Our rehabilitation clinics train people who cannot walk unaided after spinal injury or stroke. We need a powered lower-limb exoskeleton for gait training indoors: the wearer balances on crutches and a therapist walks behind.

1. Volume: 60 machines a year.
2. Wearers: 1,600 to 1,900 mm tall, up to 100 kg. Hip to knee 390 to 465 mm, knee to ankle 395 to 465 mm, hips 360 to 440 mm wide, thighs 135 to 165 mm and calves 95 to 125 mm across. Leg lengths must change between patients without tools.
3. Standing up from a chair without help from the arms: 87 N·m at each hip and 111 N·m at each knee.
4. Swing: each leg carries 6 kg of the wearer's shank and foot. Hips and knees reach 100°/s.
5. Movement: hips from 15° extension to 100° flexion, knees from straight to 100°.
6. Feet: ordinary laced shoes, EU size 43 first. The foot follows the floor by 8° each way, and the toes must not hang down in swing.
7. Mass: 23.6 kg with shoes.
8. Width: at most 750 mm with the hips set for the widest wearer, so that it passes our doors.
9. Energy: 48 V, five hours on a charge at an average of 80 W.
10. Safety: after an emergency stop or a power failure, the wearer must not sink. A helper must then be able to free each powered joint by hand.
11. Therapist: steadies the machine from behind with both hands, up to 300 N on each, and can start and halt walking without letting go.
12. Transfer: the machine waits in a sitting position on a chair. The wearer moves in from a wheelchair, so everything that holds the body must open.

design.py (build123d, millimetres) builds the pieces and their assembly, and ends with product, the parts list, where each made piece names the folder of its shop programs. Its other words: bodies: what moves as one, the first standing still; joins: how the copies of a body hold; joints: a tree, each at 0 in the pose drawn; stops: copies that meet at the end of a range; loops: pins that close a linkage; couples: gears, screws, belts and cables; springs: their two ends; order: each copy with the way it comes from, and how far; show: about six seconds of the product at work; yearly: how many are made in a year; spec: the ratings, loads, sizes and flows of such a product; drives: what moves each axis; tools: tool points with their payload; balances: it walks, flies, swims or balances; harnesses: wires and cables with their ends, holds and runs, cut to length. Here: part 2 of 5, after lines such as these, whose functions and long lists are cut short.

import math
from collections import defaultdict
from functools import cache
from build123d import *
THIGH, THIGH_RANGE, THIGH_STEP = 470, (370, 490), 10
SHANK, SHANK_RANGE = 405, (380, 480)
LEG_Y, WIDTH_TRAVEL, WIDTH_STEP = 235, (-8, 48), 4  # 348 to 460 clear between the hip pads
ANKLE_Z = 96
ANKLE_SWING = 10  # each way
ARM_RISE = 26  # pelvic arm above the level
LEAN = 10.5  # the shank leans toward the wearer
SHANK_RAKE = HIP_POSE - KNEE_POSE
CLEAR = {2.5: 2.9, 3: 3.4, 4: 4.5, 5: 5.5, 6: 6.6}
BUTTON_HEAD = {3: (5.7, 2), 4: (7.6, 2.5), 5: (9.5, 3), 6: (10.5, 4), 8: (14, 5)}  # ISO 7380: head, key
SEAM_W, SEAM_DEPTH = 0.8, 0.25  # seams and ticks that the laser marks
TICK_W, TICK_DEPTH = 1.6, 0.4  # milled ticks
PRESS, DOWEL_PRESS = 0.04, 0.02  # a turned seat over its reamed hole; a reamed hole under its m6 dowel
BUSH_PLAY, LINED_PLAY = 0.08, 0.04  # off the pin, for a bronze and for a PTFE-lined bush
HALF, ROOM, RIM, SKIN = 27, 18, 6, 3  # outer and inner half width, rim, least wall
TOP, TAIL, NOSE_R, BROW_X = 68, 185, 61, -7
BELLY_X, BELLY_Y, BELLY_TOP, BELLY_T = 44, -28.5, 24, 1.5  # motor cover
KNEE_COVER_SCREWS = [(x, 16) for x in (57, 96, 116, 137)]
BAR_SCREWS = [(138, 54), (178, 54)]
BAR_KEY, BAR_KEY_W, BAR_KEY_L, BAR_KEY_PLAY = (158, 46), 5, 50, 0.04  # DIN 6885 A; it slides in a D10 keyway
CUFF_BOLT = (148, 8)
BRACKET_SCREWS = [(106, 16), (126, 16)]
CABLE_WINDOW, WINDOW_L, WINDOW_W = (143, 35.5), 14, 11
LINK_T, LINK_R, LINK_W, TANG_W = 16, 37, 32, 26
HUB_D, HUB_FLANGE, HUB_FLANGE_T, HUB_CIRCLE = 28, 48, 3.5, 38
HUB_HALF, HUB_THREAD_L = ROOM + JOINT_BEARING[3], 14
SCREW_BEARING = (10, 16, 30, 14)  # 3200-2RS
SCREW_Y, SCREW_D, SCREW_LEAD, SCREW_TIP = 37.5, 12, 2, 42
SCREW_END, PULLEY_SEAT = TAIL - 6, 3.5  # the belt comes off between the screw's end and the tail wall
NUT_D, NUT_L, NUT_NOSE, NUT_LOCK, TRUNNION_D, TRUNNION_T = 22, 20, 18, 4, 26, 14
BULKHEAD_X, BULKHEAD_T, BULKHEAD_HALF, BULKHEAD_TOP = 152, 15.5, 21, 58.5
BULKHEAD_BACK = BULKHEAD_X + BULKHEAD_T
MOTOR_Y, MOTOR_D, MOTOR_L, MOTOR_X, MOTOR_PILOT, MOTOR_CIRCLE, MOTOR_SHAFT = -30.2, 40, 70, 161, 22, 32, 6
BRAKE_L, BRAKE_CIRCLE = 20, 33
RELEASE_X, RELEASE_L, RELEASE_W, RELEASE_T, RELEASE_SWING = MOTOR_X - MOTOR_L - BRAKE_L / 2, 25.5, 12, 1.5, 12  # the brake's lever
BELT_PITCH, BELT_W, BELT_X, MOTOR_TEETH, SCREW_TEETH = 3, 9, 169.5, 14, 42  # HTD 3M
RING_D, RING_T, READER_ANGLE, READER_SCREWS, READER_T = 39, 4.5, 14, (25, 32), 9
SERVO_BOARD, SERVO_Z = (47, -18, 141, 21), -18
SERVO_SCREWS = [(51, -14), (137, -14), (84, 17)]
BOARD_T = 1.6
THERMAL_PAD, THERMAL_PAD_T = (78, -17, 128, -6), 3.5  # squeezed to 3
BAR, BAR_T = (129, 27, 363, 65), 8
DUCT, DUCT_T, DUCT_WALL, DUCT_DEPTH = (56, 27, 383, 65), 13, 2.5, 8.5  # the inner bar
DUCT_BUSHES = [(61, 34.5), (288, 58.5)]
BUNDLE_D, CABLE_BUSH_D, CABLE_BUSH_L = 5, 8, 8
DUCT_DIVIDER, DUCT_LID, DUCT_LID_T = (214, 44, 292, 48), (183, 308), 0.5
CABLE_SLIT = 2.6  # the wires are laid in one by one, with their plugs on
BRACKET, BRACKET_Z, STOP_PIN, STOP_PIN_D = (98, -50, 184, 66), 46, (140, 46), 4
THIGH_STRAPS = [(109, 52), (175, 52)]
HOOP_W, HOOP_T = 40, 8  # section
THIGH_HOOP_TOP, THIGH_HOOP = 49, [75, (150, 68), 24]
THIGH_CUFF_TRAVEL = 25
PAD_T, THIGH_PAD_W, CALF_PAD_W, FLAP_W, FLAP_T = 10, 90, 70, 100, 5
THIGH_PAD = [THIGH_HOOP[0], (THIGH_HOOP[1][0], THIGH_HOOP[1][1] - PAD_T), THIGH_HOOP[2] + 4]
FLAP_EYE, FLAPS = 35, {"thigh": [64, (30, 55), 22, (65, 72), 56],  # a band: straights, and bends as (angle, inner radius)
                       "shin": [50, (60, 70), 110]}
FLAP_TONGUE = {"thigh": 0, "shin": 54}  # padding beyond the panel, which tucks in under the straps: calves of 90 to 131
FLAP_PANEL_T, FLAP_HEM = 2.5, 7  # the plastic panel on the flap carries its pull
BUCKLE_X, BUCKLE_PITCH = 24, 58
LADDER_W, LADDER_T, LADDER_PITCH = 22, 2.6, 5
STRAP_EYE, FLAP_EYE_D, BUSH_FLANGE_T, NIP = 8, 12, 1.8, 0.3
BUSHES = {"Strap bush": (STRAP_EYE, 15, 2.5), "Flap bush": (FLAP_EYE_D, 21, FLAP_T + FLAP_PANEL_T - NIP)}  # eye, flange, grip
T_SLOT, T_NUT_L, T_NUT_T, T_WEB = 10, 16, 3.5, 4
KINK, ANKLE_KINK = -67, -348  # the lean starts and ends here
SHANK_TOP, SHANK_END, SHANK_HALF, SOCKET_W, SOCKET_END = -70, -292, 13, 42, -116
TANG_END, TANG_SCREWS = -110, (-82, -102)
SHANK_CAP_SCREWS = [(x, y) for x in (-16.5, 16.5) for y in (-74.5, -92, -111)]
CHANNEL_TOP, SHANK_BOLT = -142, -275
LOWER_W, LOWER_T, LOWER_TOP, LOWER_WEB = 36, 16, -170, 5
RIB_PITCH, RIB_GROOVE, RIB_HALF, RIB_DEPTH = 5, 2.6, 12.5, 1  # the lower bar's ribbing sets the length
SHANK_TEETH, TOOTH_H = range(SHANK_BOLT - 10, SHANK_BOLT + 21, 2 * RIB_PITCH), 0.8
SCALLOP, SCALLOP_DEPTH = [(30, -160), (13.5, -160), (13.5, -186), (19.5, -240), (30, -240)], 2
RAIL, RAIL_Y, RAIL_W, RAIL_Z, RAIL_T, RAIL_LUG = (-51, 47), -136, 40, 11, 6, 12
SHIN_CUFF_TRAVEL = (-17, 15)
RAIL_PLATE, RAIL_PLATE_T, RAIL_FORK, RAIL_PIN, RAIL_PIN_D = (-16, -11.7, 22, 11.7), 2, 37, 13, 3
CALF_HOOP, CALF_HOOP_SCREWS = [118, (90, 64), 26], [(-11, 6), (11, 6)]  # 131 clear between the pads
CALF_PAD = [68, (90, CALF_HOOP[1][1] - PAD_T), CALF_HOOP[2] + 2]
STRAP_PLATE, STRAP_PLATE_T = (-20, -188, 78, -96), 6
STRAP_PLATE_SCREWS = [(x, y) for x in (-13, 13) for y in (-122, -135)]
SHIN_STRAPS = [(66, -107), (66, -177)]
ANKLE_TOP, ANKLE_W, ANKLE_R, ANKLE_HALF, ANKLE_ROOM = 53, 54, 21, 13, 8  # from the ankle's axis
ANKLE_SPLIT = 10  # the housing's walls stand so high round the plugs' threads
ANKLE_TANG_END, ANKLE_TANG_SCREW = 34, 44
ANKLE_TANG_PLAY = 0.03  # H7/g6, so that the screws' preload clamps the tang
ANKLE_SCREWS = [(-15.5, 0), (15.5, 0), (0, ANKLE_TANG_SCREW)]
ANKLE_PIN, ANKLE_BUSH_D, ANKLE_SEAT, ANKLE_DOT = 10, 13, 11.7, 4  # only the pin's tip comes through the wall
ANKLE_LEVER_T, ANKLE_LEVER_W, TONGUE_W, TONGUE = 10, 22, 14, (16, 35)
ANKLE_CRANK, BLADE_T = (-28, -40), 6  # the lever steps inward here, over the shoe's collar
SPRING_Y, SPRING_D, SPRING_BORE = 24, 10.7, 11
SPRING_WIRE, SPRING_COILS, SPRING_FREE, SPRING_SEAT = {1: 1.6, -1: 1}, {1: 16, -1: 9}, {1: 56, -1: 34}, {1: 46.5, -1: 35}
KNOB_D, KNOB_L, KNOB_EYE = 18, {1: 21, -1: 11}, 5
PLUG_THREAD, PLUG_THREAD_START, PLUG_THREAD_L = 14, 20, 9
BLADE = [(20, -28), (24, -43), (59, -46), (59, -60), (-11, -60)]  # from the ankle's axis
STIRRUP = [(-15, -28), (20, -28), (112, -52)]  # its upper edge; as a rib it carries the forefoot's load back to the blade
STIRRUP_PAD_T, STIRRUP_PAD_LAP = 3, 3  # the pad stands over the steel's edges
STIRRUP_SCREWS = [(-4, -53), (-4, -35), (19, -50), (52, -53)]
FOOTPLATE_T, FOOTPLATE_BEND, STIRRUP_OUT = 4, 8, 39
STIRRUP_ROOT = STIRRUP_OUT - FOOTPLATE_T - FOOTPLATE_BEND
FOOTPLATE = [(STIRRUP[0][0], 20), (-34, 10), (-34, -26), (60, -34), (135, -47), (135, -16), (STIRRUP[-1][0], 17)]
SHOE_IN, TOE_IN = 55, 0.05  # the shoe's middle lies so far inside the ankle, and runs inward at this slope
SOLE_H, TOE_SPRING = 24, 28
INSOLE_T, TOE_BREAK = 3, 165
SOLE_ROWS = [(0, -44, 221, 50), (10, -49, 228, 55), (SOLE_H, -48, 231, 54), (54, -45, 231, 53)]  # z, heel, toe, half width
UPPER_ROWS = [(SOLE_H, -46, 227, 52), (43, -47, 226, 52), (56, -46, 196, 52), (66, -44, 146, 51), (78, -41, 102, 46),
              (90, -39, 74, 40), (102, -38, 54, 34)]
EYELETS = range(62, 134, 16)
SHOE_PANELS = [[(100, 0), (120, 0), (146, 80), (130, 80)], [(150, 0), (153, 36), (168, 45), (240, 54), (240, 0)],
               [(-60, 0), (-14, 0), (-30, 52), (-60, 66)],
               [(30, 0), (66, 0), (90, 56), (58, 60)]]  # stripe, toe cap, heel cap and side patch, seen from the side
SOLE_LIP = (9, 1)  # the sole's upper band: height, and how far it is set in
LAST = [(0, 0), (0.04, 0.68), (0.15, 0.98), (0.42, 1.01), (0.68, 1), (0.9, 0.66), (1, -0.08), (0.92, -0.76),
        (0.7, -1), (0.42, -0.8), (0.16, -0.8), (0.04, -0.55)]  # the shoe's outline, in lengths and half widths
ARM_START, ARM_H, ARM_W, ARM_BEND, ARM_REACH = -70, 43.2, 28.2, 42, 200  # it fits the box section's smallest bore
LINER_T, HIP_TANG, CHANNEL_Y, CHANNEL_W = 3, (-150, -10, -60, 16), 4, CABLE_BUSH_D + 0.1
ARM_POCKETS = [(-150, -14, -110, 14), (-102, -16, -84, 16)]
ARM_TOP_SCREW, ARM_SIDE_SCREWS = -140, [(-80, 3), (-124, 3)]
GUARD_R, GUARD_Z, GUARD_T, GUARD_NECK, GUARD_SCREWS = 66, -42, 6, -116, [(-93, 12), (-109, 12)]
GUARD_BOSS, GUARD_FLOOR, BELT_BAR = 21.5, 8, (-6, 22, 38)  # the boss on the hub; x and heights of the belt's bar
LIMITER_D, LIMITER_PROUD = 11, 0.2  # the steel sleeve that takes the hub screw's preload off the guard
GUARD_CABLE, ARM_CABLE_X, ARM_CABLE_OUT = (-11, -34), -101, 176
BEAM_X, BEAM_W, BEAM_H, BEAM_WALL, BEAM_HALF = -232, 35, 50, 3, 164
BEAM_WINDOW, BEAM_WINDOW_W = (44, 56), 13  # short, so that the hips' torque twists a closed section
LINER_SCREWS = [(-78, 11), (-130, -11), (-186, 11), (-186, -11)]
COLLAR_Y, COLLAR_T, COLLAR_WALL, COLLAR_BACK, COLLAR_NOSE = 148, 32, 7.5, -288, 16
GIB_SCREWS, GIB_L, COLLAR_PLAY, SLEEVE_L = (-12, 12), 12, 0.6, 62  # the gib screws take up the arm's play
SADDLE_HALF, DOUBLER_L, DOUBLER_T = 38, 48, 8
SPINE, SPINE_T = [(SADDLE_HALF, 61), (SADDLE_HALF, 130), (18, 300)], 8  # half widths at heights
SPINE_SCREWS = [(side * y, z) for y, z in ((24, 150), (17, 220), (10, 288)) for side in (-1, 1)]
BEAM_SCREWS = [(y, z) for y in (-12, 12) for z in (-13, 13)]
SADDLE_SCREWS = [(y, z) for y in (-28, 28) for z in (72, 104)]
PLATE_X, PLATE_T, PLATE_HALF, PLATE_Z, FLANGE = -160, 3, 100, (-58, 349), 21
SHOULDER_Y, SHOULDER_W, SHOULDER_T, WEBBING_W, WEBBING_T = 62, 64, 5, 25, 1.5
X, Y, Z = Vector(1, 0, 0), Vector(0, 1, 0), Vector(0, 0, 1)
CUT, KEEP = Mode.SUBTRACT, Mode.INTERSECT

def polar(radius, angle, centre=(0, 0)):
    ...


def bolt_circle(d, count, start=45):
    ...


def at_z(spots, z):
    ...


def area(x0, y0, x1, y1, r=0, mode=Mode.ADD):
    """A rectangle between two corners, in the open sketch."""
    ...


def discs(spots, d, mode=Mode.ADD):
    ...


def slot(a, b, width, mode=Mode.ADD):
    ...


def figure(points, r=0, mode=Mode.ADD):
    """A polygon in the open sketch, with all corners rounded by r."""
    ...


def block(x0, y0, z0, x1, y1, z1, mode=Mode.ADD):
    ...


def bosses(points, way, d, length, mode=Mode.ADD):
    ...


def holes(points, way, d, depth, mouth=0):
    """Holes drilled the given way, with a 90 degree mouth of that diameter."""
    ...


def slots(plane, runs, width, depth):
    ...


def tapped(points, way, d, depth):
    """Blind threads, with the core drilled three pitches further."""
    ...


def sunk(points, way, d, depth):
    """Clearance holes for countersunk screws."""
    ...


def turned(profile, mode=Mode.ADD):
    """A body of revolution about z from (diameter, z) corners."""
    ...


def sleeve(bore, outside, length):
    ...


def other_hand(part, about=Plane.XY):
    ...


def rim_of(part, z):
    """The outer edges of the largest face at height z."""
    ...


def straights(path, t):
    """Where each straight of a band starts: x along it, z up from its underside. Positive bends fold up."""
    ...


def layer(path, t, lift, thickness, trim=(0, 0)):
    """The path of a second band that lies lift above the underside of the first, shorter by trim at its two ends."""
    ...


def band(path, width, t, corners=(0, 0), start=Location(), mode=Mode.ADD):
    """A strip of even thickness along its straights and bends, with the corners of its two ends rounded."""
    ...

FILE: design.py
def make_ball_screw():
    """Along z, with the housing's x as height."""
    seat = BULKHEAD_X + SCREW_BEARING[3] - 0.5
    with BuildPart() as screw:
        turned([(0, SCREW_TIP), (SCREW_D - 2, SCREW_TIP), (SCREW_D, SCREW_TIP + 1), (SCREW_D, BULKHEAD_X - 1.5),
                (14, BULKHEAD_X - 1.5), (14, BULKHEAD_X), (SCREW_BEARING[0], BULKHEAD_X), (SCREW_BEARING[0], seat), (8, seat),
                (8, SCREW_END), (0, SCREW_END)])
        block(3.3, -4, BULKHEAD_BACK, 5, 4, TAIL, CUT)  # flat for the pulley
    return screw.part


def make_ball_nut():
    face = TRUNNION_T / 2
    with BuildPart() as nut:
        turned([(SCREW_D, face - 12), (NUT_NOSE, face - 12), (NUT_NOSE, face), (NUT_D, face), (NUT_D, face + NUT_L - 1),
                (NUT_D - 2, face + NUT_L), (SCREW_D, face + NUT_L)])
    return nut.part


def tip_radius(teeth):
    return teeth * BELT_PITCH / (2 * math.pi) - 0.38


def pulley_rim(teeth):
    with BuildSketch(Plane.XY.offset(-0.5)) as rim:
        Circle(tip_radius(teeth))
        with PolarLocations(tip_radius(teeth) - 0.3, teeth):
            Circle(0.95, mode=CUT)
    extrude(rim.sketch, BELT_W + 1)


def flatted_bore(d, flat, z0, z1):
    with BuildSketch(Plane.XY.offset(z0)) as bore:
        Circle(d / 2)
        area(flat, -d, d, d, mode=CUT)
    extrude(bore.sketch, z1 - z0, mode=CUT)


def make_screw_pulley():
    hub = BULKHEAD_X + SCREW_BEARING[3] - BELT_X
    with BuildPart() as pulley:
        pulley_rim(SCREW_TEETH)
        bosses([(0, 0, hub)], Z, 14, -hub)
        flatted_bore(8, 3.3, hub, BELT_W)
        holes([(0, 0, hub)], Z, 8, 3)
        holes([(0, 0, PULLEY_SEAT)], Z, 23, BELT_W)
    return pulley.part


def make_motor_pulley():
    with BuildPart() as pulley:
        pulley_rim(MOTOR_TEETH)
        bosses([(0, 0, -1.5), (0, 0, BELT_W + 0.5)], Z, 16, 1)
        flatted_bore(MOTOR_SHAFT + 0.04, 2.52, -2, BELT_W + 2)
    return pulley.part


def make_toothed_belt():
    span, small, large = SCREW_Y - MOTOR_Y, tip_radius(MOTOR_TEETH), tip_radius(SCREW_TEETH)
    wrap = 90 + math.degrees(math.asin((large - small) / span))
    with BuildPart() as belt:  # without its teeth
        with BuildSketch():
            for back, mode in ((1.2, Mode.ADD), (0, CUT)):
                with BuildLine():
                    ThreePointArc(*(polar(small + back, a) for a in (wrap, 180, -wrap)))
                    ThreePointArc(*(polar(large + back, a, (span, 0)) for a in (-wrap, 0, wrap)))
                    for a in (wrap, -wrap):
                        Line(polar(small + back, a), polar(large + back, a, (span, 0)))
                make_face(mode=mode)
        extrude(amount=BELT_W)
    return belt.part


def make_motor_stator():
    with BuildPart() as motor:  # the mounting face lies at z = 0; the last 12 mm hold the encoder
        turned([(6.1, 2), (MOTOR_PILOT - 0.04, 2), (MOTOR_PILOT - 0.04, 0), (MOTOR_D, 0), (MOTOR_D, 13 - MOTOR_L),
                (MOTOR_D - 1, 12.5 - MOTOR_L), (MOTOR_D, 12 - MOTOR_L), (MOTOR_D, -MOTOR_L), (6.1, -MOTOR_L), (6.1, -52),
                (21, -52), (21, -10), (6.1, -10)])
        holes(at_z(bolt_circle(MOTOR_CIRCLE, 4, 0), 0), -Z, 3, 8)
        holes(at_z(bolt_circle(BRAKE_CIRCLE, 3, 60), -MOTOR_L), Z, 3, 7)
    return motor.part


def make_motor_rotor():
    with BuildPart() as rotor:
        bosses([(0, 0, -MOTOR_L - 8)], Z, MOTOR_SHAFT, MOTOR_L + 26)
        bosses([(0, 0, -51.9)], Z, 20, 41.8)
        block(2.5, -3, 5, 4, 3, 20, CUT)
        block(2.5, -3, -MOTOR_L - 9, 4, 3, -MOTOR_L - 1, CUT)
    return rotor.part


def make_brake_body():
    with BuildPart() as brake:
        turned([(8, 0), (MOTOR_D, 0), (MOTOR_D, -BRAKE_L), (8, -BRAKE_L), (8, -7), (28, -7), (28, -2), (8, -2)])
        holes(at_z(bolt_circle(BRAKE_CIRCLE, 3, 60), 0), -Z, 3.2, BRAKE_L)
        for side in (-1, 1):  # pivots of the lever
            bosses([(side * (MOTOR_D / 2 - 1), 0, -BRAKE_L / 2)], side * X, 3, 4.5)
    return brake.part


def make_brake_disc():
    with BuildPart() as disc:
        bosses([(0, 0, -6.9)], Z, 27, 4.8)
        flatted_bore(MOTOR_SHAFT, 2.5, -8, 0)
    return disc.part


def make_brake_lever():
    """The hand release: a yoke with a tab, in the housing's axes about its pivots."""
    inside = MOTOR_D / 2 + 1.5
    with BuildPart() as lever:
        with BuildSketch(Plane.YZ):
            slot((0, 0), (HALF, 0), 2 * (inside + RELEASE_T))
            slot((0, 0), (HALF, 0), 2 * inside, CUT)
            area(3, -HALF, TOP, HALF, mode=CUT)
        extrude(amount=3, both=True)
        block(-RELEASE_T / 2, -inside, -RELEASE_W / 2, RELEASE_T / 2, -RELEASE_L, RELEASE_W / 2)
        fillet(lever.edges().filter_by(Axis.X).group_by(Axis.Y)[0], 2)
        for side in (-1, 1):
            bosses([(0, 0, side * (MOTOR_D / 2 + 0.1))], side * Z, 5, RELEASE_T + 0.5)
        holes([(0, 0, -HALF)], Z, 3.1, 2 * HALF)
    return lever.part


def make_encoder_ring():
    return sleeve(HUB_D, RING_D, RING_T)


def make_encoder_reader():
    with BuildPart() as reader:
        with BuildSketch():
            area(RING_D / 2 + 0.4, -5.5, READER_SCREWS[1] + 4, 5.5, 1)
        extrude(amount=READER_T)
        holes([(x, 0, READER_T) for x in READER_SCREWS], -Z, CLEAR[3], READER_T)
        holes([(x, 0, READER_T) for x in READER_SCREWS], -Z, 6, 3.5)
    return reader.part


def centred(size):
    return -size[0] / 2, -size[1] / 2, size[0] / 2, size[1] / 2


def bare_board(x0, y0, x1, y1, screws=()):
    with BuildPart() as board:
        with BuildSketch():
            area(x0, y0, x1, y1)
            if screws:
                discs(screws, 3.2, CUT)
        extrude(amount=BOARD_T)
    return board.part


def make_servo_board():
    return bare_board(*SERVO_BOARD, SERVO_SCREWS)


def make_thermal_pad():
    with BuildPart() as pad:
        with BuildSketch():
            area(*THERMAL_PAD, 1)
        extrude(amount=THERMAL_PAD_T)
    return pad.part


# ---------------------------------------------------------------- Thigh slide and cuff


def make_thigh_bar_right():
    (near, y), (far, _) = BAR_SCREWS
    pins, reach = range(THIGH_RANGE[0] - far, THIGH_RANGE[1] - near + 1, THIGH_STEP), (BAR_KEY_L - BAR_KEY_W) / 2 + 1
    with BuildPart() as bar:
        with BuildSketch(Plane.XY.offset(HALF)):
            area(*BAR, 6)
        extrude(amount=BAR_T)
        chamfer(rim_of(bar.part, HALF + BAR_T), 1.5)
        sunk(at_z(BAR_SCREWS, HALF + BAR_T), -Z, 6, BAR_T)
        holes([(x, y, HALF + BAR_T) for x in pins], -Z, 6.2, BAR_T, 7)
        ends = [(BAR_KEY[0] - reach, BAR_KEY[1]), (THIGH_RANGE[1] - BAR_KEY[0] + reach, BAR_KEY[1])]
        slots(Plane.XY.offset(HALF), [ends], BAR_KEY_W + BAR_KEY_PLAY, BAR_KEY_W / 2 + 0.2)  # both housings' keys carry the bending here
        with BuildSketch(Plane.XY.offset(HALF + BAR_T)):  # a tick for each length, below and above its hole
            for length in range(THIGH_RANGE[0], THIGH_RANGE[1] + 1, THIGH_STEP):
                slot((length - near, y - 7), (length - near, y - (19 if length % 50 == 0 else 13)), TICK_W)
                slot((length - near, y + 5.5), (length - near, y + 8), TICK_W)
        extrude(amount=-TICK_DEPTH, mode=CUT)
    return bar.part


def make_thigh_bar_left():
    return other_hand(make_thigh_bar_right())


def make_inner_bar_left():
    x0, y0, x1, y1 = DUCT
    (_, mouth_y), (hold_x, hold_y) = DUCT_BUSHES
    (start, low, end, high), seat = DUCT_DIVIDER, hold_y - CABLE_BUSH_D / 2
    with BuildPart() as bar:
        with BuildSketch(Plane.XY.offset(HALF)):
            area(*DUCT, 3)
        extrude(amount=DUCT_T)
        chamfer(rim_of(bar.part, HALF + DUCT_T), 1)
        with BuildSketch(Plane.XY.offset(HALF)) as way:  # the cables' way and the room for their loop
            area(x0 + 12, y0 + DUCT_WALL, x1 - DUCT_WALL, y1 - DUCT_WALL)
            area(BAR_SCREWS[0][0] - 9, 45, BAR_SCREWS[1][0] + 9, y1, mode=CUT)
            fillet(way.vertices(), 4.5)
            figure([(start, low), (end, low), (end, seat), (hold_x - 8, seat), (hold_x - 20, high), (start, high)], r=1.9, mode=CUT)
            area(x0 - 1, mouth_y - CABLE_BUSH_D / 2, x0 + 20, mouth_y + CABLE_BUSH_D / 2)
        extrude(amount=DUCT_DEPTH, mode=CUT)
        block(DUCT_LID[0] - 0.3, y0, HALF, DUCT_LID[1] + 0.3, y1, HALF + DUCT_LID_T + 0.2, CUT)
        with BuildSketch(Plane.XY.offset(HALF + DUCT_T)):  # the stop pin's groove
            slot(*((length - STOP_PIN[0], STOP_PIN[1]) for length in THIGH_RANGE), STOP_PIN_D + 0.2)
        extrude(amount=-2.5, mode=CUT)
        sunk(at_z(BAR_SCREWS, HALF + DUCT_T), -Z, 6, DUCT_T)
    return bar.part


def make_inner_bar_right():
    return other_hand(make_inner_bar_left())


def make_duct_lid():
    """Shuts the cables' lane where the inner bar spans the gap between the housings."""
    (x0, x1), (step, divider), y0, y1 = DUCT_LID, DUCT_DIVIDER[:2], DUCT[1] + 0.2, DUCT[3] - 0.2
    with BuildPart() as lid:
        with BuildSketch():
            figure([(x0, y0), (step + 3, y0), (step + 3, divider), (x1, divider), (x1, y1), (x0, y1)], r=1)
        extrude(amount=DUCT_LID_T / 2, both=True)
    return lid.part


def window_lining():
    """Lines a housing's cable window, from its outer face inward."""
    with BuildSketch() as wall:
        RectangleRounded(WINDOW_L - 0.4, WINDOW_W - 0.4, 3)
    extrude(wall.sketch, ROOM - HALF)
    with BuildSketch() as way:
        RectangleRounded(WINDOW_L - 2.4, WINDOW_W - 2.4, 2)
    extrude(way.sketch, HALF, both=True, mode=CUT)


def make_cable_grommet():
    with BuildPart() as grommet:
        window_lining()
    return grommet.part


def make_cable_shoe():
    """Sits in the knee housing's window, grips the cable and runs inside the inner bar."""
    with BuildPart() as shoe:
        with BuildSketch():
            area(-WINDOW_L / 2 - 9, 0.1 - WINDOW_W / 2, WINDOW_L / 2 + 1.5, WINDOW_W / 2 - 0.1, 2)
        extrude(amount=DUCT_DEPTH - 0.4)
        window_lining()
        block(-WINDOW_L / 2 - 3, -3, 1, 0, 3, DUCT_DEPTH, CUT)
        holes([(0, 0, DUCT_DEPTH / 2)], -X, BUNDLE_D, 20)
        block(-20, -CABLE_SLIT / 2, DUCT_DEPTH / 2, 0, CABLE_SLIT / 2, DUCT_DEPTH, CUT)
    return shoe.part


def make_thigh_bracket_right():
    """In the knee housing's axes."""
    x0, y0, x1, y1 = BRACKET
    base, bridge = HALF + BELLY_T, HALF + DUCT_T + 0.15
    with BuildPart() as bracket:
        with BuildSketch(Plane.XY.offset(base)):
            area(*BRACKET, 8)
        extrude(amount=BRACKET_Z - base)
        block(x0, DUCT[1] - 0.15, base, x1, y1, bridge, CUT)
        with BuildSketch(Plane.XY.offset(base)):
            area(x0 + 4, y0 + 4, x1 - 4, 0, 6.5)
        extrude(amount=BRACKET_Z - base - 4, mode=CUT)
        with BuildSketch(Plane.XY.offset(BRACKET_Z)):  # guides of the hoop
            for side in (-1, 1):
                x = CUFF_BOLT[0] + side * (HOOP_W / 2 + 2.2)
                slot((x, -22), (x, 6), 4)
        extrude(amount=3)
        holes(at_z(KNEE_COVER_SCREWS[1:], base), Z, 8, 2.5)
        sunk(at_z(BRACKET_SCREWS, BRACKET_Z), -Z, 5, BRACKET_Z)
        holes(at_z([CUFF_BOLT], base), Z, CLEAR[6], BRACKET_Z)
        holes(at_z(THIGH_STRAPS, base), Z, 5, BRACKET_Z)
        holes(at_z([STOP_PIN], base), Z, STOP_PIN_D - DOWEL_PRESS, BRACKET_Z)
    return bracket.part


def make_thigh_bracket_left():
    return other_hand(make_thigh_bracket_right())


def make_clamp_nut():
    with BuildPart() as nut:
        with BuildSketch():
            RectangleRounded(20, 15.5, 3)
        extrude(amount=T_NUT_T)
        with BuildSketch():
            SlotOverall(T_NUT_L, T_SLOT - 0.2)
        extrude(amount=-T_NUT_T)
        holes([(0, 0, T_NUT_T)], -Z, 6, 2 * T_NUT_T)
    return nut.part


def nut_slot(a, b, mode=Mode.ADD):
    """The slot in which a clamp nut's middle runs from a to b."""
    more = (Vector(b) - Vector(a)).normalized() * (T_NUT_L - T_SLOT + 0.1) / 2
    slot(Vector(a) - more, Vector(b) + more, T_SLOT, mode)


def hoop_eye(path, t):
    """Where the cuff's flap swivels on the hoop's free end."""
    return straights(path, t)[-1] * Pos(path[-1] - 11, 0, 0)


def hoop_ticks():
    """Angles on the thigh hoop's bend of the depth ticks, which are read at the bracket's edge."""
    radius, first = THIGH_HOOP[1][1] + HOOP_T, THIGH_HOOP_TOP - THIGH_HOOP[0] - BRACKET[1]
    return [math.degrees(math.asin(drop / radius)) for drop in range(first + 20, 0, -5)]


def make_thigh_hoop():
    bolt, radius = THIGH_HOOP_TOP - CUFF_BOLT[1], THIGH_HOOP[1][1] + HOOP_T
    with BuildPart() as hoop:
        band(THIGH_HOOP, HOOP_W, HOOP_T, (12, 10))
        with Locations(hoop_eye(THIGH_HOOP, HOOP_T)):
            holes([(0, 0, 0)], Z, 5, HOOP_T)
        with BuildSketch():
            nut_slot((bolt - THIGH_CUFF_TRAVEL, 0), (bolt, 0))
        extrude(amount=HOOP_T, mode=CUT)
        with Locations(*(Pos(THIGH_HOOP[0], 0, radius) * Rot(0, -angle, 0) * Pos(0, 0, -radius) for angle in hoop_ticks())):
            Box(SEAM_W, HOOP_W / 2, 2 * SEAM_DEPTH, mode=CUT)
    return hoop.part


def make_thigh_pad():
    with BuildPart() as pad:
        band(THIGH_PAD, THIGH_PAD_W, PAD_T, (12, 20))
        with BuildSketch():  # the clamp nut lies sunk in this notch
            area(-20, -9.5, THIGH_HOOP_TOP - CUFF_BOLT[1] + 12, 9.5, 4)
        extrude(amount=PAD_T, mode=CUT)
    return pad.part


def buckle_spots(limb):
    return [straights(FLAPS[limb], FLAP_T)[-1] * Pos(BUCKLE_X, side * BUCKLE_PITCH / 2, -FLAP_PANEL_T) for side in (-1, 1)]


def cuff_flap(limb):
    with BuildPart() as flap:
        band(FLAPS[limb], FLAP_W, FLAP_T, (40, 22))
        holes([(FLAP_EYE, 0, 0)], Z, FLAP_EYE_D, FLAP_T)
        with Locations(*buckle_spots(limb)):  # the buckles' screws lie sunk in the padding
            holes([(0, 0, FLAP_PANEL_T)], Z, BUSHES["Strap bush"][1] + 1, FLAP_T)
    return flap.part


def flap_panel(limb):
    path = layer(FLAPS[limb], FLAP_T, -FLAP_PANEL_T, FLAP_PANEL_T, (FLAP_HEM, FLAP_HEM + FLAP_TONGUE[limb]))
    with BuildPart() as panel:
        band(path, FLAP_W - 2 * FLAP_HEM, FLAP_PANEL_T, (40 - FLAP_HEM, 22 - FLAP_HEM), Pos(FLAP_HEM, 0, -FLAP_PANEL_T))
        holes([(FLAP_EYE, 0, 0)], -Z, FLAP_EYE_D, FLAP_PANEL_T)
        with Locations(*buckle_spots(limb)):
            holes([(0, 0, 0)], Z, STRAP_EYE, FLAP_PANEL_T)
    return panel.part


def make_cuff_flap():
    return cuff_flap("thigh")


def make_flap_panel():
    return flap_panel("thigh")


def make_shin_flap():
    return cuff_flap("shin")


def make_shin_flap_panel():
    return flap_panel("shin")


def make_ratchet_buckle():
    with BuildPart() as buckle:
        with BuildSketch(Plane.XZ):
            figure([(-22, 0), (22, 0), (22, 9), (8, 16), (-12, 16), (-22, 8)], r=2)
        extrude(amount=14, both=True)
        block(-23, -12, 4, 23, 12, 20, CUT)
        holes([(0, 0, 0)], Z, 5, 4)
        bosses([(-10, -14.8, 10), (9, -14.8, 10)], Y, 4, 29.6)  # axles of pawl and lever
        with BuildSketch(Plane.XZ):
            figure([(3, 7), (14, 7), (17, 15), (38, 19), (38, 23), (6, 19)], r=1.5)
            figure([(-24, 15), (-13, 6), (-3, 6), (-6, 15), (-23, 19)], r=1.5)
        extrude(amount=11, both=True)
        block(18, -7, 12, 33, 7, 25, CUT)
    return buckle.part


def ladder_strap(root, angle, radius):
    """A toothed strap that swivels about its bush at the origin and curls away from its teeth."""
    with BuildPart() as strap:
        band([root, (-angle, radius), 14], LADDER_W, LADDER_T, (0, 9))
        bosses([(0, 0, 0)], Z, LADDER_W + 2, LADDER_T)
        step = math.degrees(LADDER_PITCH / radius)
        with BuildSketch(Plane.XZ):
            on_flat = [Pos(x, LADDER_T) for x in range(root - LADDER_PITCH, 24, -LADDER_PITCH)]
            on_curl = [Pos(root, -radius) * Rot(0, 0, -k * step) * Pos(0, radius + LADDER_T) for k in range(int(angle / step) + 1)]
            with Locations(*on_flat, *on_curl):
                figure([(-1.5, -0.5), (2, -0.5), (-0.7, 1.6), (-1.5, 1.6)])
        extrude(amount=LADDER_W / 2 - 1.5, both=True)
        holes([(0, 0, 0)], Z, STRAP_EYE, LADDER_T)
    return strap.part


def make_shin_ladder_strap():
    return ladder_strap(75, 105, 55)


def make_thigh_ladder_strap():
    return ladder_strap(50, 50, 130)


# ---------------------------------------------------------------- Shank and shin cuff


def make_upper_shank():
    edge = [(SOCKET_W / 2, SHANK_TOP), (SOCKET_W / 2, -158), (24, -166), (24, -185), (22, -230), (22, SHANK_END)]
    with BuildPart() as shank:
        with BuildSketch() as outline:
            figure([*edge, *((-x, y) for x, y in reversed(edge))])
            fillet([v for v in outline.vertices() if SHANK_END < v.Y < SHANK_TOP], 15)
        extrude(amount=SHANK_HALF, both=True)
        chamfer(rim_of(shank.part, SHANK_HALF), 1.8)
        block(-HALF, SHANK_TOP, LINK_T / 2, HALF, SOCKET_END, SHANK_HALF, CUT)
        block(-HALF, SOCKET_END, RAIL_Z, HALF, RAIL_Y - RAIL_W / 2, SHANK_HALF, CUT)
        with BuildSketch(Plane.XY.offset(-LINK_T / 2)):
            area(-TANG_W / 2 - 0.05, 0, TANG_W / 2 + 0.05, TANG_END - 3.5, 3.2)
        extrude(amount=HALF, mode=CUT)
        with BuildSketch(Plane.XY.offset(LOWER_T / 2)):  # channel of the lower bar
            area(-LOWER_W / 2 - 0.1, CHANNEL_TOP, LOWER_W / 2 + 0.1, SHANK_END - 10, 4.5)
        extrude(amount=-HALF, mode=CUT)
        with BuildSketch(Plane.XY.offset(LOWER_T / 2)):  # teeth that lie in the lower bar's ribbing
            for y in SHANK_TEETH:
                for side in (-1, 1):
                    slot((side * (T_SLOT / 2 + 1), y), (side * (RIB_HALF - 1), y), RIB_GROOVE - 0.15)
        extrude(amount=-TOOTH_H)
        with BuildSketch(Plane.XY.offset(SHANK_HALF)):  # the waist of the outer face, stepped and not sloping
            for side in (-1, 1):
                figure([(side * x, y) for x, y in SCALLOP], r=3.2)
        extrude(amount=-SCALLOP_DEPTH, mode=CUT)
        with BuildSketch(Plane.XY.offset(SHANK_HALF)):  # sight slit
            slot((0, -226), (0, -260), 4)
        extrude(amount=-SHANK_HALF, mode=CUT)
        slots(Plane.XY.offset(SHANK_HALF), [((x, SHANK_BOLT + 19), (x, SHANK_BOLT - 13)) for x in (-14, 14)], 3.2, -1)  # flutes
        holes([(0, SHANK_BOLT, 0)], Z, CLEAR[6], SHANK_HALF)
        tapped([(0, RAIL_Y, RAIL_Z)], -Z, 6, 13)
        holes([(side * RAIL_PIN, RAIL_Y, RAIL_Z) for side in (-1, 1)], -Z, RAIL_PIN_D - DOWEL_PRESS, 7.5, RAIL_PIN_D + 0.6)
        tapped(at_z(SHANK_CAP_SCREWS, LINK_T / 2), -Z, 3, 6.5)
        tapped(at_z(STRAP_PLATE_SCREWS, -SHANK_HALF), Z, 4, 10)
        for side in (-1, 1):
            sunk([(side * SOCKET_W / 2, y, 0) for y in TANG_SCREWS], -side * X, 6, 10)
    return shank.part


def make_shank_cap():
    with BuildPart() as cap:
        with BuildSketch(Plane.XY.offset(LINK_T / 2)):
            area(-SOCKET_W / 2, SHANK_TOP, SOCKET_W / 2, SOCKET_END + 0.1, 2)
        extrude(amount=SHANK_HALF - LINK_T / 2)
        sunk(at_z(SHANK_CAP_SCREWS, SHANK_HALF), -Z, 3, SHANK_HALF)
    return cap.part


def leaning(side):
    """The leaning part of the shank, seen from the knee."""
    return Pos(0, KINK, 0) * Rot(side * LEAN, 0, 0) * Pos(0, -KINK, 0)


def ankle_place(side):
    return Pos(0, -SHANK, (leaning(side) * Pos(0, ANKLE_KINK, 0)).position.Z)


def make_lower_shank_bar():
    ankle = leaning(1).inverse() * ankle_place(1)
    kink = (ankle.inverse() * Pos(0, ANKLE_KINK, 0)).position.Y
    shortest, longest = (length - SHANK for length in SHANK_RANGE)
    with BuildPart() as bar:
        with BuildSketch() as outline:
            area(-LOWER_W / 2, LOWER_TOP, LOWER_W / 2, ANKLE_KINK)
            chamfer(outline.vertices().group_by(Axis.Y)[-1], 1.5)
        extrude(amount=LOWER_T / 2, both=True)
        bosses([(-LOWER_W / 2, ANKLE_KINK, 0)], X, LOWER_T, LOWER_W)
        with Locations(ankle):
            block(-LOWER_W / 2, kink, -LOWER_T / 2, LOWER_W / 2, ANKLE_TANG_END + 3, LOWER_T / 2)
            holes([(0, ANKLE_TANG_SCREW, LOWER_T / 2)], -Z, CLEAR[4], LOWER_T)
            for side in (-1, 1):
                tapped([(side * LOWER_W / 2, ANKLE_TANG_SCREW, 0)], -side * X, 6, 9)
        with BuildSketch(Plane.XY.offset(LOWER_T / 2 - LOWER_WEB)):  # groove of the clamp nut
            slot((0, SHANK_BOLT + shortest - 9), (0, SHANK_BOLT + longest + 9), 16.5)
        extrude(amount=-LOWER_T, mode=CUT)
        with BuildSketch():
            nut_slot((0, SHANK_BOLT + shortest), (0, SHANK_BOLT + longest))
        extrude(amount=LOWER_T, mode=CUT)
        with BuildSketch(Plane.XY.offset(LOWER_T / 2)):  # ribbing
            for y in range(SHANK_TEETH[-1] + longest, ANKLE_KINK + RIB_PITCH, -RIB_PITCH):
                slot((-RIB_HALF, y), (RIB_HALF, y), RIB_GROOVE)
        extrude(amount=-RIB_DEPTH, mode=CUT)
        for side in (-1, 1):  # length ticks, read at the end of the upper shank
            with BuildSketch(Plane.YZ.offset(side * LOWER_W / 2)):
                for y in range(SHANK_END + longest, ANKLE_KINK + 5, -THIGH_STEP):
                    slot((y, -5), (y, 5), TICK_W)
            extrude(amount=-side * TICK_DEPTH, mode=CUT)
    return bar.part


def make_shin_rail():
    """Drawn about its lever's stud."""
    half, face = RAIL_W / 2 - 0.1, RAIL_Z + RAIL_T
    with BuildPart() as rail:
        with BuildSketch(Plane.XY.offset(RAIL_Z)) as outline:
            area(RAIL[0], -half, RAIL[1], half)
            fillet(outline.vertices().group_by(Axis.X)[-1], 3)
            slot((SHIN_CUFF_TRAVEL[0] + 0.25, 0), (SHIN_CUFF_TRAVEL[1] + RAIL_PIN - 1.75, 0), CLEAR[6], CUT)
            slot((RAIL_FORK, 0), (2 * RAIL[1], 0), CLEAR[6], CUT)  # a bridge across the slot keeps the cuff on
        extrude(amount=2 * RAIL_T)
        block(RAIL[0], -12, face, RAIL[1], 12, face + RAIL_T, CUT)
        block(RAIL[0], -half, -SHANK_HALF, RAIL[0] + RAIL_LUG, half, RAIL_Z)
        holes([(RAIL[0], y, z) for y, z in CALF_HOOP_SCREWS], X, 6, RAIL_LUG)
    return rail.part


def make_rail_plate():
    """Spreads the lever's pressure over the rail's slot."""
    with BuildPart() as plate:
        with BuildSketch():
            area(*RAIL_PLATE, 4)
            Circle(CLEAR[6] / 2, mode=CUT)
            discs([(RAIL_PIN, 0)], RAIL_PIN_D + 0.2, CUT)
        extrude(amount=RAIL_PLATE_T)
    return plate.part


def make_calf_hoop():
    with BuildPart() as hoop:
        band(CALF_HOOP, HOOP_W, HOOP_T, (4, 10))
        with Locations(hoop_eye(CALF_HOOP, HOOP_T)):
            holes([(0, 0, 0)], Z, 5, HOOP_T)
        holes([(RAIL_Z + RAIL_T - z, y, 0) for y, z in CALF_HOOP_SCREWS], Z, CLEAR[6], HOOP_T)
    return hoop.part


def make_calf_pad():
    with BuildPart() as pad:
        band(CALF_PAD, CALF_PAD_W, PAD_T, (18, 18))
    return pad.part


def make_strap_plate_right():
    with BuildPart() as plate:
        with BuildSketch(Plane.XY.offset(-SHANK_HALF)):
            area(*STRAP_PLATE, 8)
            slot((SHIN_STRAPS[0][0], -132), (SHIN_STRAPS[0][0], -152), 13, CUT)
        extrude(amount=-STRAP_PLATE_T)
        holes(at_z(SHIN_STRAPS, -SHANK_HALF), -Z, 5, STRAP_PLATE_T)
        sunk(at_z(STRAP_PLATE_SCREWS, -SHANK_HALF - STRAP_PLATE_T), Z, 4, STRAP_PLATE_T)
    return plate.part


def make_strap_plate_left():
    return other_hand(make_strap_plate_right())


def flat_pad(length, width, t, r):
    with BuildPart() as pad:
        with BuildSketch():
            RectangleRounded(length, width, r)
        extrude(amount=t)
    return pad.part


def make_shin_side_pad():
    return flat_pad(STRAP_PLATE[2] - STRAP_PLATE[0], STRAP_PLATE[3] - STRAP_PLATE[1], FLAP_T, 14)


# ---------------------------------------------------------------- Ankle and foot


def ankle_outline():
    edge = [(ANKLE_W / 2, ANKLE_TOP), (ANKLE_W / 2, 15), (ANKLE_R, 7), (ANKLE_R, -ANKLE_R - 4)]
    with BuildSketch() as outline:
        figure([*edge, *((-x, y) for x, y in reversed(edge))])
        fillet([v for v in outline.vertices() if 0 < v.Y < ANKLE_TOP], 7)
        fillet(outline.vertices().group_by(Axis.Y)[0], ANKLE_R - 1)
        fillet(outline.vertices().group_by(Axis.Y)[-1], 1.5)
    return outline.sketch

def make_ankle_housing():
    swing = math.radians(ANKLE_SWING)
    wall = [(TONGUE_W / 2 / math.cos(swing) + y * math.tan(swing), y) for y in (40, TONGUE[0] - 1.5)]  # stops the tongue flat
    wall += [(ANKLE_LEVER_W / 2 + 0.9, 8), (ANKLE_LEVER_W / 2 + 0.9, -3), (18, -30)]
    half = (LOWER_W + ANKLE_TANG_PLAY) / 2
    with BuildPart() as housing:
        extrude(Pos(0, 0, -ANKLE_HALF) * ankle_outline(), ANKLE_HALF + ANKLE_SPLIT)
        with BuildSketch(Plane.XY.offset(-ANKLE_ROOM)):
            figure([*wall, *((-x, y) for x, y in reversed(wall))])
            area(-half, ANKLE_TANG_END - 0.5, half, 2 * ANKLE_TOP, 3.2)
        extrude(amount=ANKLE_ROOM + ANKLE_SPLIT, mode=CUT)
        holes([(0, 0, 0)], -Z, ANKLE_BUSH_D, ANKLE_SEAT)
        holes([(0, 0, 0)], -Z, ANKLE_DOT, ANKLE_HALF)
        tapped(at_z(ANKLE_SCREWS[:2], ANKLE_SPLIT), -Z, 4, 11)
        holes(at_z(ANKLE_SCREWS[2:], 0), -Z, 4, ANKLE_HALF)
        for side in (-1, 1):
            holes([(side * ANKLE_W / 2, SPRING_Y, 0)], -side * X, SPRING_BORE + 0.2, ANKLE_W / 2)
            holes([(side * ANKLE_W / 2, SPRING_Y, 0)], -side * X, PLUG_THREAD - 1, PLUG_THREAD_L + 2)
            holes([(side * ANKLE_W / 2, SPRING_Y, 0)], -side * X, PLUG_THREAD, PLUG_THREAD_L)  # M14 x 1
            sunk([(side * ANKLE_W / 2, ANKLE_TANG_SCREW, 0)], -side * X, 6, 10)
    return housing.part


def make_ankle_cover():
    with BuildPart() as cover:
        extrude(Pos(0, 0, ANKLE_SPLIT) * ankle_outline(), ANKLE_HALF - ANKLE_SPLIT)
        chamfer(rim_of(cover.part, ANKLE_HALF), 0.6)
        with BuildSketch(Plane.XY.offset(ANKLE_ROOM)) as pad:  # between the housing's walls: carries the bush, and bears on the tang
            Circle(ANKLE_LEVER_W / 2)
            area(-TONGUE_W / 2, 0, TONGUE_W / 2, ANKLE_TANG_SCREW)
            area(0.2 - LOWER_W / 2, ANKLE_TANG_END + 3, LOWER_W / 2 - 0.2, ANKLE_TOP)
            fillet([v for v in pad.vertices() if abs(abs(v.X) - TONGUE_W / 2) < 1e-4], 6.2)
        extrude(amount=ANKLE_SPLIT - ANKLE_ROOM)
        holes([(0, 0, 0)], Z, ANKLE_BUSH_D, ANKLE_SEAT)
        holes([(0, 0, 0)], Z, ANKLE_DOT, ANKLE_HALF)
        sunk(at_z(ANKLE_SCREWS, ANKLE_HALF), -Z, 4, ANKLE_HALF)
    return cover.part


def make_ankle_bush():
    face, outside = ANKLE_LEVER_T / 2 + 0.1, ANKLE_BUSH_D + PRESS
    with BuildPart() as bush:
        turned([(ANKLE_PIN, face), (21, face), (21, ANKLE_ROOM), (outside, ANKLE_ROOM), (outside, ANKLE_SEAT - 0.6),
                (outside - 0.8, ANKLE_SEAT - 0.2), (ANKLE_PIN, ANKLE_SEAT - 0.2)])
    return bush.part


def make_ankle_pin():
    seat, journal, tip = ANKLE_PIN + PRESS, ANKLE_PIN - BUSH_PLAY, ANKLE_SEAT - 0.3
    end = [(seat, ANKLE_LEVER_T / 2 - 0.3), (journal, ANKLE_LEVER_T / 2 - 0.3), (journal, tip - 0.3), (journal - 0.6, tip),
           (ANKLE_DOT - 0.3, tip), (ANKLE_DOT - 0.3, ANKLE_HALF - 0.2), (0, ANKLE_HALF - 0.2)]
    with BuildPart() as pin:
        turned([*((d, -z) for d, z in reversed(end)), *end])
    return pin.part


def make_ankle_lever_right():
    """Its tongue lies between the springs; its blade is cranked inward, and goes down inside the shoe to the stirrup."""
    edge = [(TONGUE_W / 2, TONGUE[1]), (TONGUE_W / 2, TONGUE[0]), (ANKLE_LEVER_W / 2, 4)]
    (top, foot), inside = ANKLE_CRANK, STIRRUP_OUT - SHOE_IN
    with BuildPart() as lever:
        with BuildSketch(Plane.XY.offset(inside)) as outline:
            figure([*edge, (ANKLE_LEVER_W / 2, top + 4), *BLADE, *((-x, y) for x, y in reversed(edge))])
            fillet([v for v in outline.vertices() if v.Y < TONGUE[1]], 6.2)
            fillet(outline.vertices().group_by(Axis.Y)[-1], 1)
        extrude(amount=ANKLE_LEVER_T / 2 - inside)
        block(-TOP, top, inside, TOP, TOP, -ANKLE_LEVER_T / 2, CUT)
        block(-TOP, foot, inside + BLADE_T, TOP, -TOP, ANKLE_LEVER_T, CUT)
        holes([(0, 0, ANKLE_LEVER_T / 2)], -Z, ANKLE_PIN, ANKLE_LEVER_T)
        tapped(at_z(STIRRUP_SCREWS, inside), Z, 5, BLADE_T + 2)
    return lever.part


def make_ankle_lever_left():
    return other_hand(make_ankle_lever_right(), Plane.YZ)


def spring_plug(side):
    """Holds and preloads an ankle spring. Along z, with the ankle's x as height."""
    face, seat, root, end = ANKLE_W / 2, SPRING_SEAT[side], PLUG_THREAD - 1.4, ANKLE_W / 2 + KNOB_L[side]
    with BuildPart() as plug:
        turned([(0, seat), (SPRING_BORE, seat), (SPRING_BORE, PLUG_THREAD_START - 0.7), (root, PLUG_THREAD_START - 0.7),
                (PLUG_THREAD, PLUG_THREAD_START), (PLUG_THREAD, face - 2), (root, face - 2), (root, face), (KNOB_D, face),
                (KNOB_D, end - 1.5), (KNOB_D - 3, end), (0, end)])
    return plug.part


def make_ankle_knob():
    with BuildPart() as knob:  # knurled
        add(spring_plug(1))
        holes([(0, 0, SPRING_SEAT[1])], Z, KNOB_EYE, KNOB_L[1])
    return knob.part


def make_ankle_plug():
    return spring_plug(-1)


def spring_start(side):
    rake = math.radians(SHANK_RAKE)
    return TONGUE_W / 2 / math.cos(rake) + (side * SPRING_Y + SPRING_D / 2) * math.tan(rake)


def spring_length(side):
    return SPRING_SEAT[side] - spring_start(side)


def make_front_ankle_spring():
    return sleeve(SPRING_D - 2 * SPRING_WIRE[1], SPRING_D, spring_length(1))


def make_rear_ankle_spring():
    return sleeve(SPRING_D - 2 * SPRING_WIRE[-1], SPRING_D, spring_length(-1))


def stirrup(inside, t, lap=0):
    """A sheet that is bent up along the foot's outer edge, with its inner face at that y."""
    floor, radius = SOLE_H + STIRRUP_OUT - inside, inside - STIRRUP_ROOT
    edge = [(x + lap * way, ANKLE_Z + y + lap) for (x, y), way in zip(STIRRUP, (-1, 0, 1))]
    with BuildSketch(Plane.YZ) as section:
        area(0, floor - t, inside + t, 2 * ANKLE_Z, radius + t)
        area(0, floor, inside, 2 * ANKLE_Z, radius, CUT)
        area(STIRRUP_ROOT, 0, STIRRUP_OUT, ANKLE_Z, mode=KEEP)
    extrude(section.sketch, TOE_BREAK, both=True)
    with BuildSketch(Plane.XZ) as outline:
        figure([(edge[0][0], 0), *edge, (edge[-1][0], 0)], r=6 + lap)
    extrude(outline.sketch, TOP, both=True, mode=KEEP)


def make_footplate_left():
    """The foot's pieces have the product's axes, with the origin on the floor amid the shoe, in line with the ankle."""
    inside = STIRRUP_OUT - FOOTPLATE_T
    with BuildPart() as plate:
        stirrup(inside, FOOTPLATE_T)
        with BuildSketch(Plane.XY.offset(SOLE_H)):  # its outline runs into both ends of the bend without a corner
            figure([(FOOTPLATE[0][0], TOP), *FOOTPLATE, (FOOTPLATE[-1][0], TOP)], r=10)
            area(-TOE_BREAK, STIRRUP_ROOT, TOE_BREAK, TOP, mode=CUT)
        extrude(amount=FOOTPLATE_T)
        sunk([(x, inside, ANKLE_Z + y) for x, y in STIRRUP_SCREWS], Y, 5, FOOTPLATE_T)
    return plate.part


def make_footplate_right():
    return other_hand(make_footplate_left(), Plane.XZ)


def make_stirrup_pad_left():
    """Runs up from the insole over the stirrup's bend, face, screws and edges."""
    with BuildPart() as pad:
        stirrup(STIRRUP_OUT - FOOTPLATE_T - STIRRUP_PAD_T, STIRRUP_PAD_T, STIRRUP_PAD_LAP)
    return pad.part


def make_stirrup_pad_right():
    return other_hand(make_stirrup_pad_left(), Plane.XZ)


def on_last(u, v, z, heel, toe, half):
    x = heel + u * (toe - heel)
    return Vector(x, v * half - TOE_IN * max(x, 0), z)


def shoe_outline(*row):
    return Edge.make_spline([on_last(u, v, *row) for u, v in LAST], periodic=True, parameters=list(range(len(LAST) + 1)))


def sole_side():
    """The sole seen from the side: flat under the footplate, rising to the toe."""
    heel, toe = SOLE_ROWS[2][1] - 5, SOLE_ROWS[2][2] + 5
    with BuildSketch(Plane.XZ) as side:
        with BuildLine():
            tread = TangentArc((120, 0), (toe, TOE_SPRING + 4), tangent=(1, 0))
            bed = TangentArc((TOE_BREAK, SOLE_H), (toe, SOLE_H + TOE_SPRING), tangent=(1, 0))
            Polyline(tread @ 0, (heel, 0), (heel, SOLE_H), bed @ 0)
            Line(tread @ 1, bed @ 1)
        make_face()
    return side.sketch


def make_shoe_sole_left():
    with BuildPart() as sole:
        for drop, inset in ((SOLE_LIP[0], 0), (0, SOLE_LIP[1])):
            loft([Face(Wire(shoe_outline(z, heel + inset, toe - inset, half - inset))) for z, heel, toe, half in SOLE_ROWS])
            extrude(Pos(0, 0, -drop) * sole_side(), 2 * TOP, both=True, mode=KEEP)
    return sole.part


@cache
def make_shoe_upper_left():
    lining = [(z - 1 + k / 3, heel + 3, toe - 3 - 2 * min(k, 3), half - 3.5) for k, (z, heel, toe, half) in enumerate(UPPER_ROWS)]
    with BuildPart() as upper:
        loft([Face(Wire(shoe_outline(z + 0.1 * k, heel - 1, toe + 1, half + 1))) for k, (z, heel, toe, half) in enumerate(UPPER_ROWS)])
        with BuildSketch(Plane.XZ):
            for panel in SHOE_PANELS:
                figure(panel, r=4)
        extrude(amount=2 * TOP, both=True, mode=KEEP)
        loft([Face(Wire(shoe_outline(*row))) for row in UPPER_ROWS])
        loft([Face(Wire(shoe_outline(*row))) for row in lining], mode=CUT)
        for drop in (0, SOLE_H / 2):
            extrude(Pos(0, 0, -drop) * sole_side(), 2 * TOP, both=True, mode=CUT)
        with BuildSketch(Plane.XZ):  # the collar dips under the ankle
            figure([(-70, 86), (-34, 82), (-18, 63), (22, 63), (38, 94), (90, 100), (90, 140), (-70, 140)], r=12)
        extrude(amount=TOP, both=True, mode=CUT)
        with BuildSketch(Plane.XZ):  # and lower on the outside, under the ankle lever
            figure([(-34, 84), (-20, 54), (36, 54), (44, 100), (-34, 140)], r=8)
        extrude(amount=-TOP, mode=CUT)
    return upper.part


def make_shoe_insole_left():
    """Sits tight in the upper, over the footplate, and keeps that in the shoe."""
    _, heel, toe, half = UPPER_ROWS[0]
    with BuildPart() as insole:
        with BuildSketch(Plane.XY.offset(SOLE_H + FOOTPLATE_T)):
            add(Face(Wire(shoe_outline(0, heel + 2.5, toe - 3, half - 3.3))))
            area(TOE_BREAK + 10, -toe, toe, toe, mode=CUT)
            area(STIRRUP[0][0] - STIRRUP_PAD_LAP, STIRRUP_ROOT, STIRRUP[-1][0] + STIRRUP_PAD_LAP, toe, mode=CUT)
        extrude(amount=INSOLE_T, dir=Z)
    return insole.part


@cache
def make_shoe_lace_left():
    with BuildPart() as lace:
        with BuildSketch():
            for side in (-1, 1):  # the bow
                for width, mode in ((17, Mode.ADD), (9, CUT)):
                    slot((EYELETS[0] + 2, side * 10 - TOE_IN * EYELETS[0]), (EYELETS[0] - 6, side * 22 - TOE_IN * EYELETS[0]), width, mode)
            for x in EYELETS:  # crosswise up the instep
                for side in (-1, 1):
                    slot((x, side * 16 - TOE_IN * x), (x + EYELETS.step, -side * 16 - TOE_IN * (x + EYELETS.step)), 5)
        extrude(amount=UPPER_ROWS[-1][0])
        for lift, mode in ((3.5, KEEP), (0.1, CUT)):
            loft([Pos(0, 0, lift) * Face(Wire(shoe_outline(*row))) for row in UPPER_ROWS], mode=mode)
    return lace.part


def make_shoe_sole_right():
    return other_hand(make_shoe_sole_left(), Plane.XZ)


def make_shoe_insole_right():
    return other_hand(make_shoe_insole_left(), Plane.XZ)


def make_shoe_upper_right():
    return other_hand(make_shoe_upper_left(), Plane.XZ)


def make_shoe_lace_right():
    return other_hand(make_shoe_lace_left(), Plane.XZ)


# ---------------------------------------------------------------- Pelvic frame


def arm_plan(width, start, reach, y):
    """A strip at height y that follows the pelvic arm back from the hip and round into the beam."""
    with BuildSketch(Plane.XZ.offset(-y)) as plan:
        area(BEAM_X - width / 2, width / 2, TAIL, -2 * ARM_REACH, ARM_BEND + width / 2)
        area(BEAM_X + width / 2, -width / 2, TAIL, -2 * ARM_REACH, ARM_BEND - width / 2, CUT)
        area(2 * BEAM_X, width, start, -reach, mode=KEEP)
    return plan.sketch


def nut_travel():
    """Where the clamp nut lies along the right pelvic arm, at the narrowest and at the widest setting."""
    return [COLLAR_Y - LEG_Y - move for move in WIDTH_TRAVEL]


def make_pelvic_arm_right():
    floor, top, side = LINER_T - ARM_H / 2, ARM_H / 2, ARM_W / 2
    (narrow, wide), underside = nut_travel(), Plane.XZ.offset(-floor)
    with BuildPart() as arm:
        extrude(arm_plan(ARM_W, ARM_START, ARM_REACH, floor), top - floor, dir=Y)
        chamfer(arm.faces().sort_by(Axis.Y)[-1].edges(), 1.5)
        extrude(arm_plan(CHANNEL_W, 0, ARM_REACH, floor), CHANNEL_Y - floor, dir=Y, mode=CUT)
        with BuildSketch(underside):  # socket of the hip link; its round corners lie beyond the tang's square end
            area(HIP_TANG[0] - 7, -LINK_T / 2 - 0.05, 0, LINK_T / 2 + 0.05, 6.5)
        extrude(amount=HIP_TANG[3] - floor, dir=Y, mode=CUT)
        with BuildSketch(underside):  # way of the clamp nut
            slot((BEAM_X, narrow + 9), (BEAM_X, wide - 9), LINK_T + 0.1)
        extrude(amount=top - T_WEB - floor, dir=Y, mode=CUT)
        with BuildSketch(Plane.XZ):
            nut_slot((BEAM_X, narrow), (BEAM_X, wide))
        extrude(amount=top, dir=Y, mode=CUT)
        with BuildSketch(Plane.XY.offset(side)):
            for pocket in ARM_POCKETS:
                area(*pocket, 4.5)
        extrude(amount=-3.5, mode=CUT)
        marks = [BEAM_HALF - LEG_Y - move for move in range(WIDTH_TRAVEL[0] - 4 * WIDTH_STEP, WIDTH_TRAVEL[1] + 1, WIDTH_STEP)]
        slots(Plane.XZ.offset(-top), [((BEAM_X + 7, z), (BEAM_X + 11, z)) for z in marks], TICK_W, TICK_DEPTH)  # read at the beam's end
        block(ARM_CABLE_X - 10, floor, 0, ARM_CABLE_X + 10, HIP_TANG[1], -side, CUT)
        with BuildSketch(Plane.XZ):  # open, so that the cable rises to the beam's window at any width
            slot((BEAM_X, -ARM_CABLE_OUT), (BEAM_X, -ARM_REACH), CHANNEL_W)
        extrude(amount=top, dir=Y, mode=CUT)
        sunk([(ARM_TOP_SCREW, top, 0)], -Y, 6, top)
        sunk(at_z(ARM_SIDE_SCREWS, -side), Z, 6, side)
        holes(at_z(GUARD_SCREWS, -side), Z, 4, side)
        tapped([(x, floor, z) for x, z in LINER_SCREWS], Y, 3, 8.5)
    return arm.part


def make_pelvic_arm_left():
    return other_hand(make_pelvic_arm_right())


def make_arm_liner():
    """Closes the arm's cable channel and slides in the beam."""
    with BuildPart() as liner:
        extrude(arm_plan(ARM_W, ARM_START, ARM_REACH, -ARM_H / 2), LINER_T, dir=Y)
        holes([(x, -ARM_H / 2, z) for x, z in LINER_SCREWS], Y, 3.2, LINER_T)
    return liner.part


def make_nut_shelf():
    """Stands on the liner astride the cable, and keeps the clamp nut up in its slot. z is up."""
    length, top = WIDTH_TRAVEL[1] - WIDTH_TRAVEL[0] + 18 + LINK_T, ARM_H - LINER_T - T_WEB - T_NUT_T - 0.5
    with BuildPart() as shelf:
        with BuildSketch():
            SlotOverall(length - 0.4, LINK_T - 0.4)
        extrude(amount=top)
        block(-length, -5.8, 0, length, 5.8, top - 6, CUT)
        block(-length, -4, top - 3.5, length, 4, top, CUT)  # for the screw's tip
    return shelf.part


def make_hip_guard_right():
    """Spans from the arm to the hub: keeps the wearer off the housing, hides the hip's cable and holds the pelvic belt."""
    side, half, (x, low, high) = -ARM_W / 2, ARM_H / 2, BELT_BAR
    with BuildPart() as guard:
        with BuildSketch(Plane.XY.offset(GUARD_Z)):
            Circle(GUARD_R)
            area(GUARD_NECK, -half, 0, half, 5)
            with Locations(*(Rot(0, 0, ARM_RISE) * Pos(x, y) for y in (low - 3, high + 3))):
                RectangleRounded(WEBBING_W + 2, 6, 1, mode=CUT)
        extrude(amount=-GUARD_T)
        bosses([(0, 0, GUARD_Z)], Z, GUARD_BOSS, -HUB_HALF - LIMITER_PROUD - GUARD_Z)
        holes([(0, 0, -HUB_HALF)], -Z, LIMITER_D - 0.1, GUARD_FLOOR)
        holes([(0, 0, LIMITER_PROUD - HUB_HALF - GUARD_FLOOR)], -Z, BUTTON_HEAD[8][0] + 1, HALF)
        with BuildSketch(Plane.XY.offset(GUARD_Z)):
            area(GUARD_NECK, -half, ARM_START - 1, half, 5)
        extrude(amount=side - GUARD_Z)
        with BuildSketch(Plane.XY.offset(GUARD_Z)):
            area(GUARD_NECK + SKIN, SKIN - half, ARM_START - 9, 2, 3)
        extrude(amount=side - GUARD_Z, mode=CUT)
        holes([(ARM_START - 1, *GUARD_CABLE)], -X, BUNDLE_D, 10, BUNDLE_D + 2)
        block(ARM_START - 10, GUARD_CABLE[0] - CABLE_SLIT / 2, GUARD_CABLE[1], ARM_START, GUARD_CABLE[0] + CABLE_SLIT / 2, side, CUT)
        holes(at_z(GUARD_SCREWS, side), -Z, CLEAR[4], 2 * HALF)
        holes(at_z(GUARD_SCREWS, side - 10.5), -Z, 8, 2 * HALF)
    return guard.part


def make_hip_guard_left():
    return other_hand(make_hip_guard_right())


def make_hip_pad():
    with BuildPart() as pad:
        with BuildSketch():
            Circle(GUARD_R)
            for y in (-43, -17, 9):
                reach = math.sqrt((GUARD_R - 8) ** 2 - y**2)
                slot((-reach, y), (reach, y), 4, CUT)
            half = abs(BELT_BAR[0]) + WEBBING_W / 2 + 1
            area(-half, BELT_BAR[1] - 5, half, 2 * GUARD_R, 3, CUT)  # for the pelvic belt
        extrude(amount=FLAP_T)
    return pad.part


def make_cross_beam():
    front, top = BEAM_X + BEAM_W / 2, BEAM_H / 2
    with BuildPart() as beam:
        with BuildSketch():
            with Locations((BEAM_X, 0)):
                RectangleRounded(BEAM_W, BEAM_H, BEAM_WALL)
                Rectangle(BEAM_W - 2 * BEAM_WALL, BEAM_H - 2 * BEAM_WALL, mode=CUT)
        extrude(amount=BEAM_HALF, both=True)
        with BuildSketch(Plane.XZ):  # the leg cables come up through these
            for side in (-1, 1):
                slot(*((BEAM_X, side * z) for z in BEAM_WINDOW), BEAM_WINDOW_W)
        extrude(amount=top, dir=Y, mode=CUT)
        holes([(BEAM_X, top, side * COLLAR_Y) for side in (-1, 1)], -Y, CLEAR[6], BEAM_WALL)
        holes([(front, y, side * COLLAR_Y) for side in (-1, 1) for y in GIB_SCREWS], -X, CLEAR[6], BEAM_WALL)
        holes([(front, y, z) for y, z in BEAM_SCREWS], -X, CLEAR[6], BEAM_WALL)
        holes([(BEAM_X, y, z) for y, z in BEAM_SCREWS], -X, 11, BEAM_W)  # for the screws and their key
    return beam.part


def make_beam_doubler():
    """Lies inside the beam, and leads the pull of the saddle's screws into its side walls."""
    with BuildPart() as doubler:
        with BuildSketch(Plane.YZ.offset(BEAM_X + BEAM_W / 2 - BEAM_WALL)):
            RectangleRounded(BEAM_H - 2 * BEAM_WALL - 1, DOUBLER_L, 3)
            discs(BEAM_SCREWS, CLEAR[6], CUT)
        extrude(amount=-DOUBLER_T)
    return doubler.part


def make_back_spine():
    """Carries the torque of both hips from the saddle up the back plate."""
    with BuildPart() as spine:
        with BuildSketch(Plane.YZ.offset(PLATE_X - PLATE_T)):
            figure([*SPINE, *((-y, z) for y, z in reversed(SPINE))], r=5)
        extrude(amount=-SPINE_T)
        holes([(PLATE_X - PLATE_T, y, z) for y, z in SADDLE_SCREWS], -X, CLEAR[6], SPINE_T)
        holes([(PLATE_X - PLATE_T, y, z) for y, z in SPINE_SCREWS], -X, 4, SPINE_T)
    return spine.part
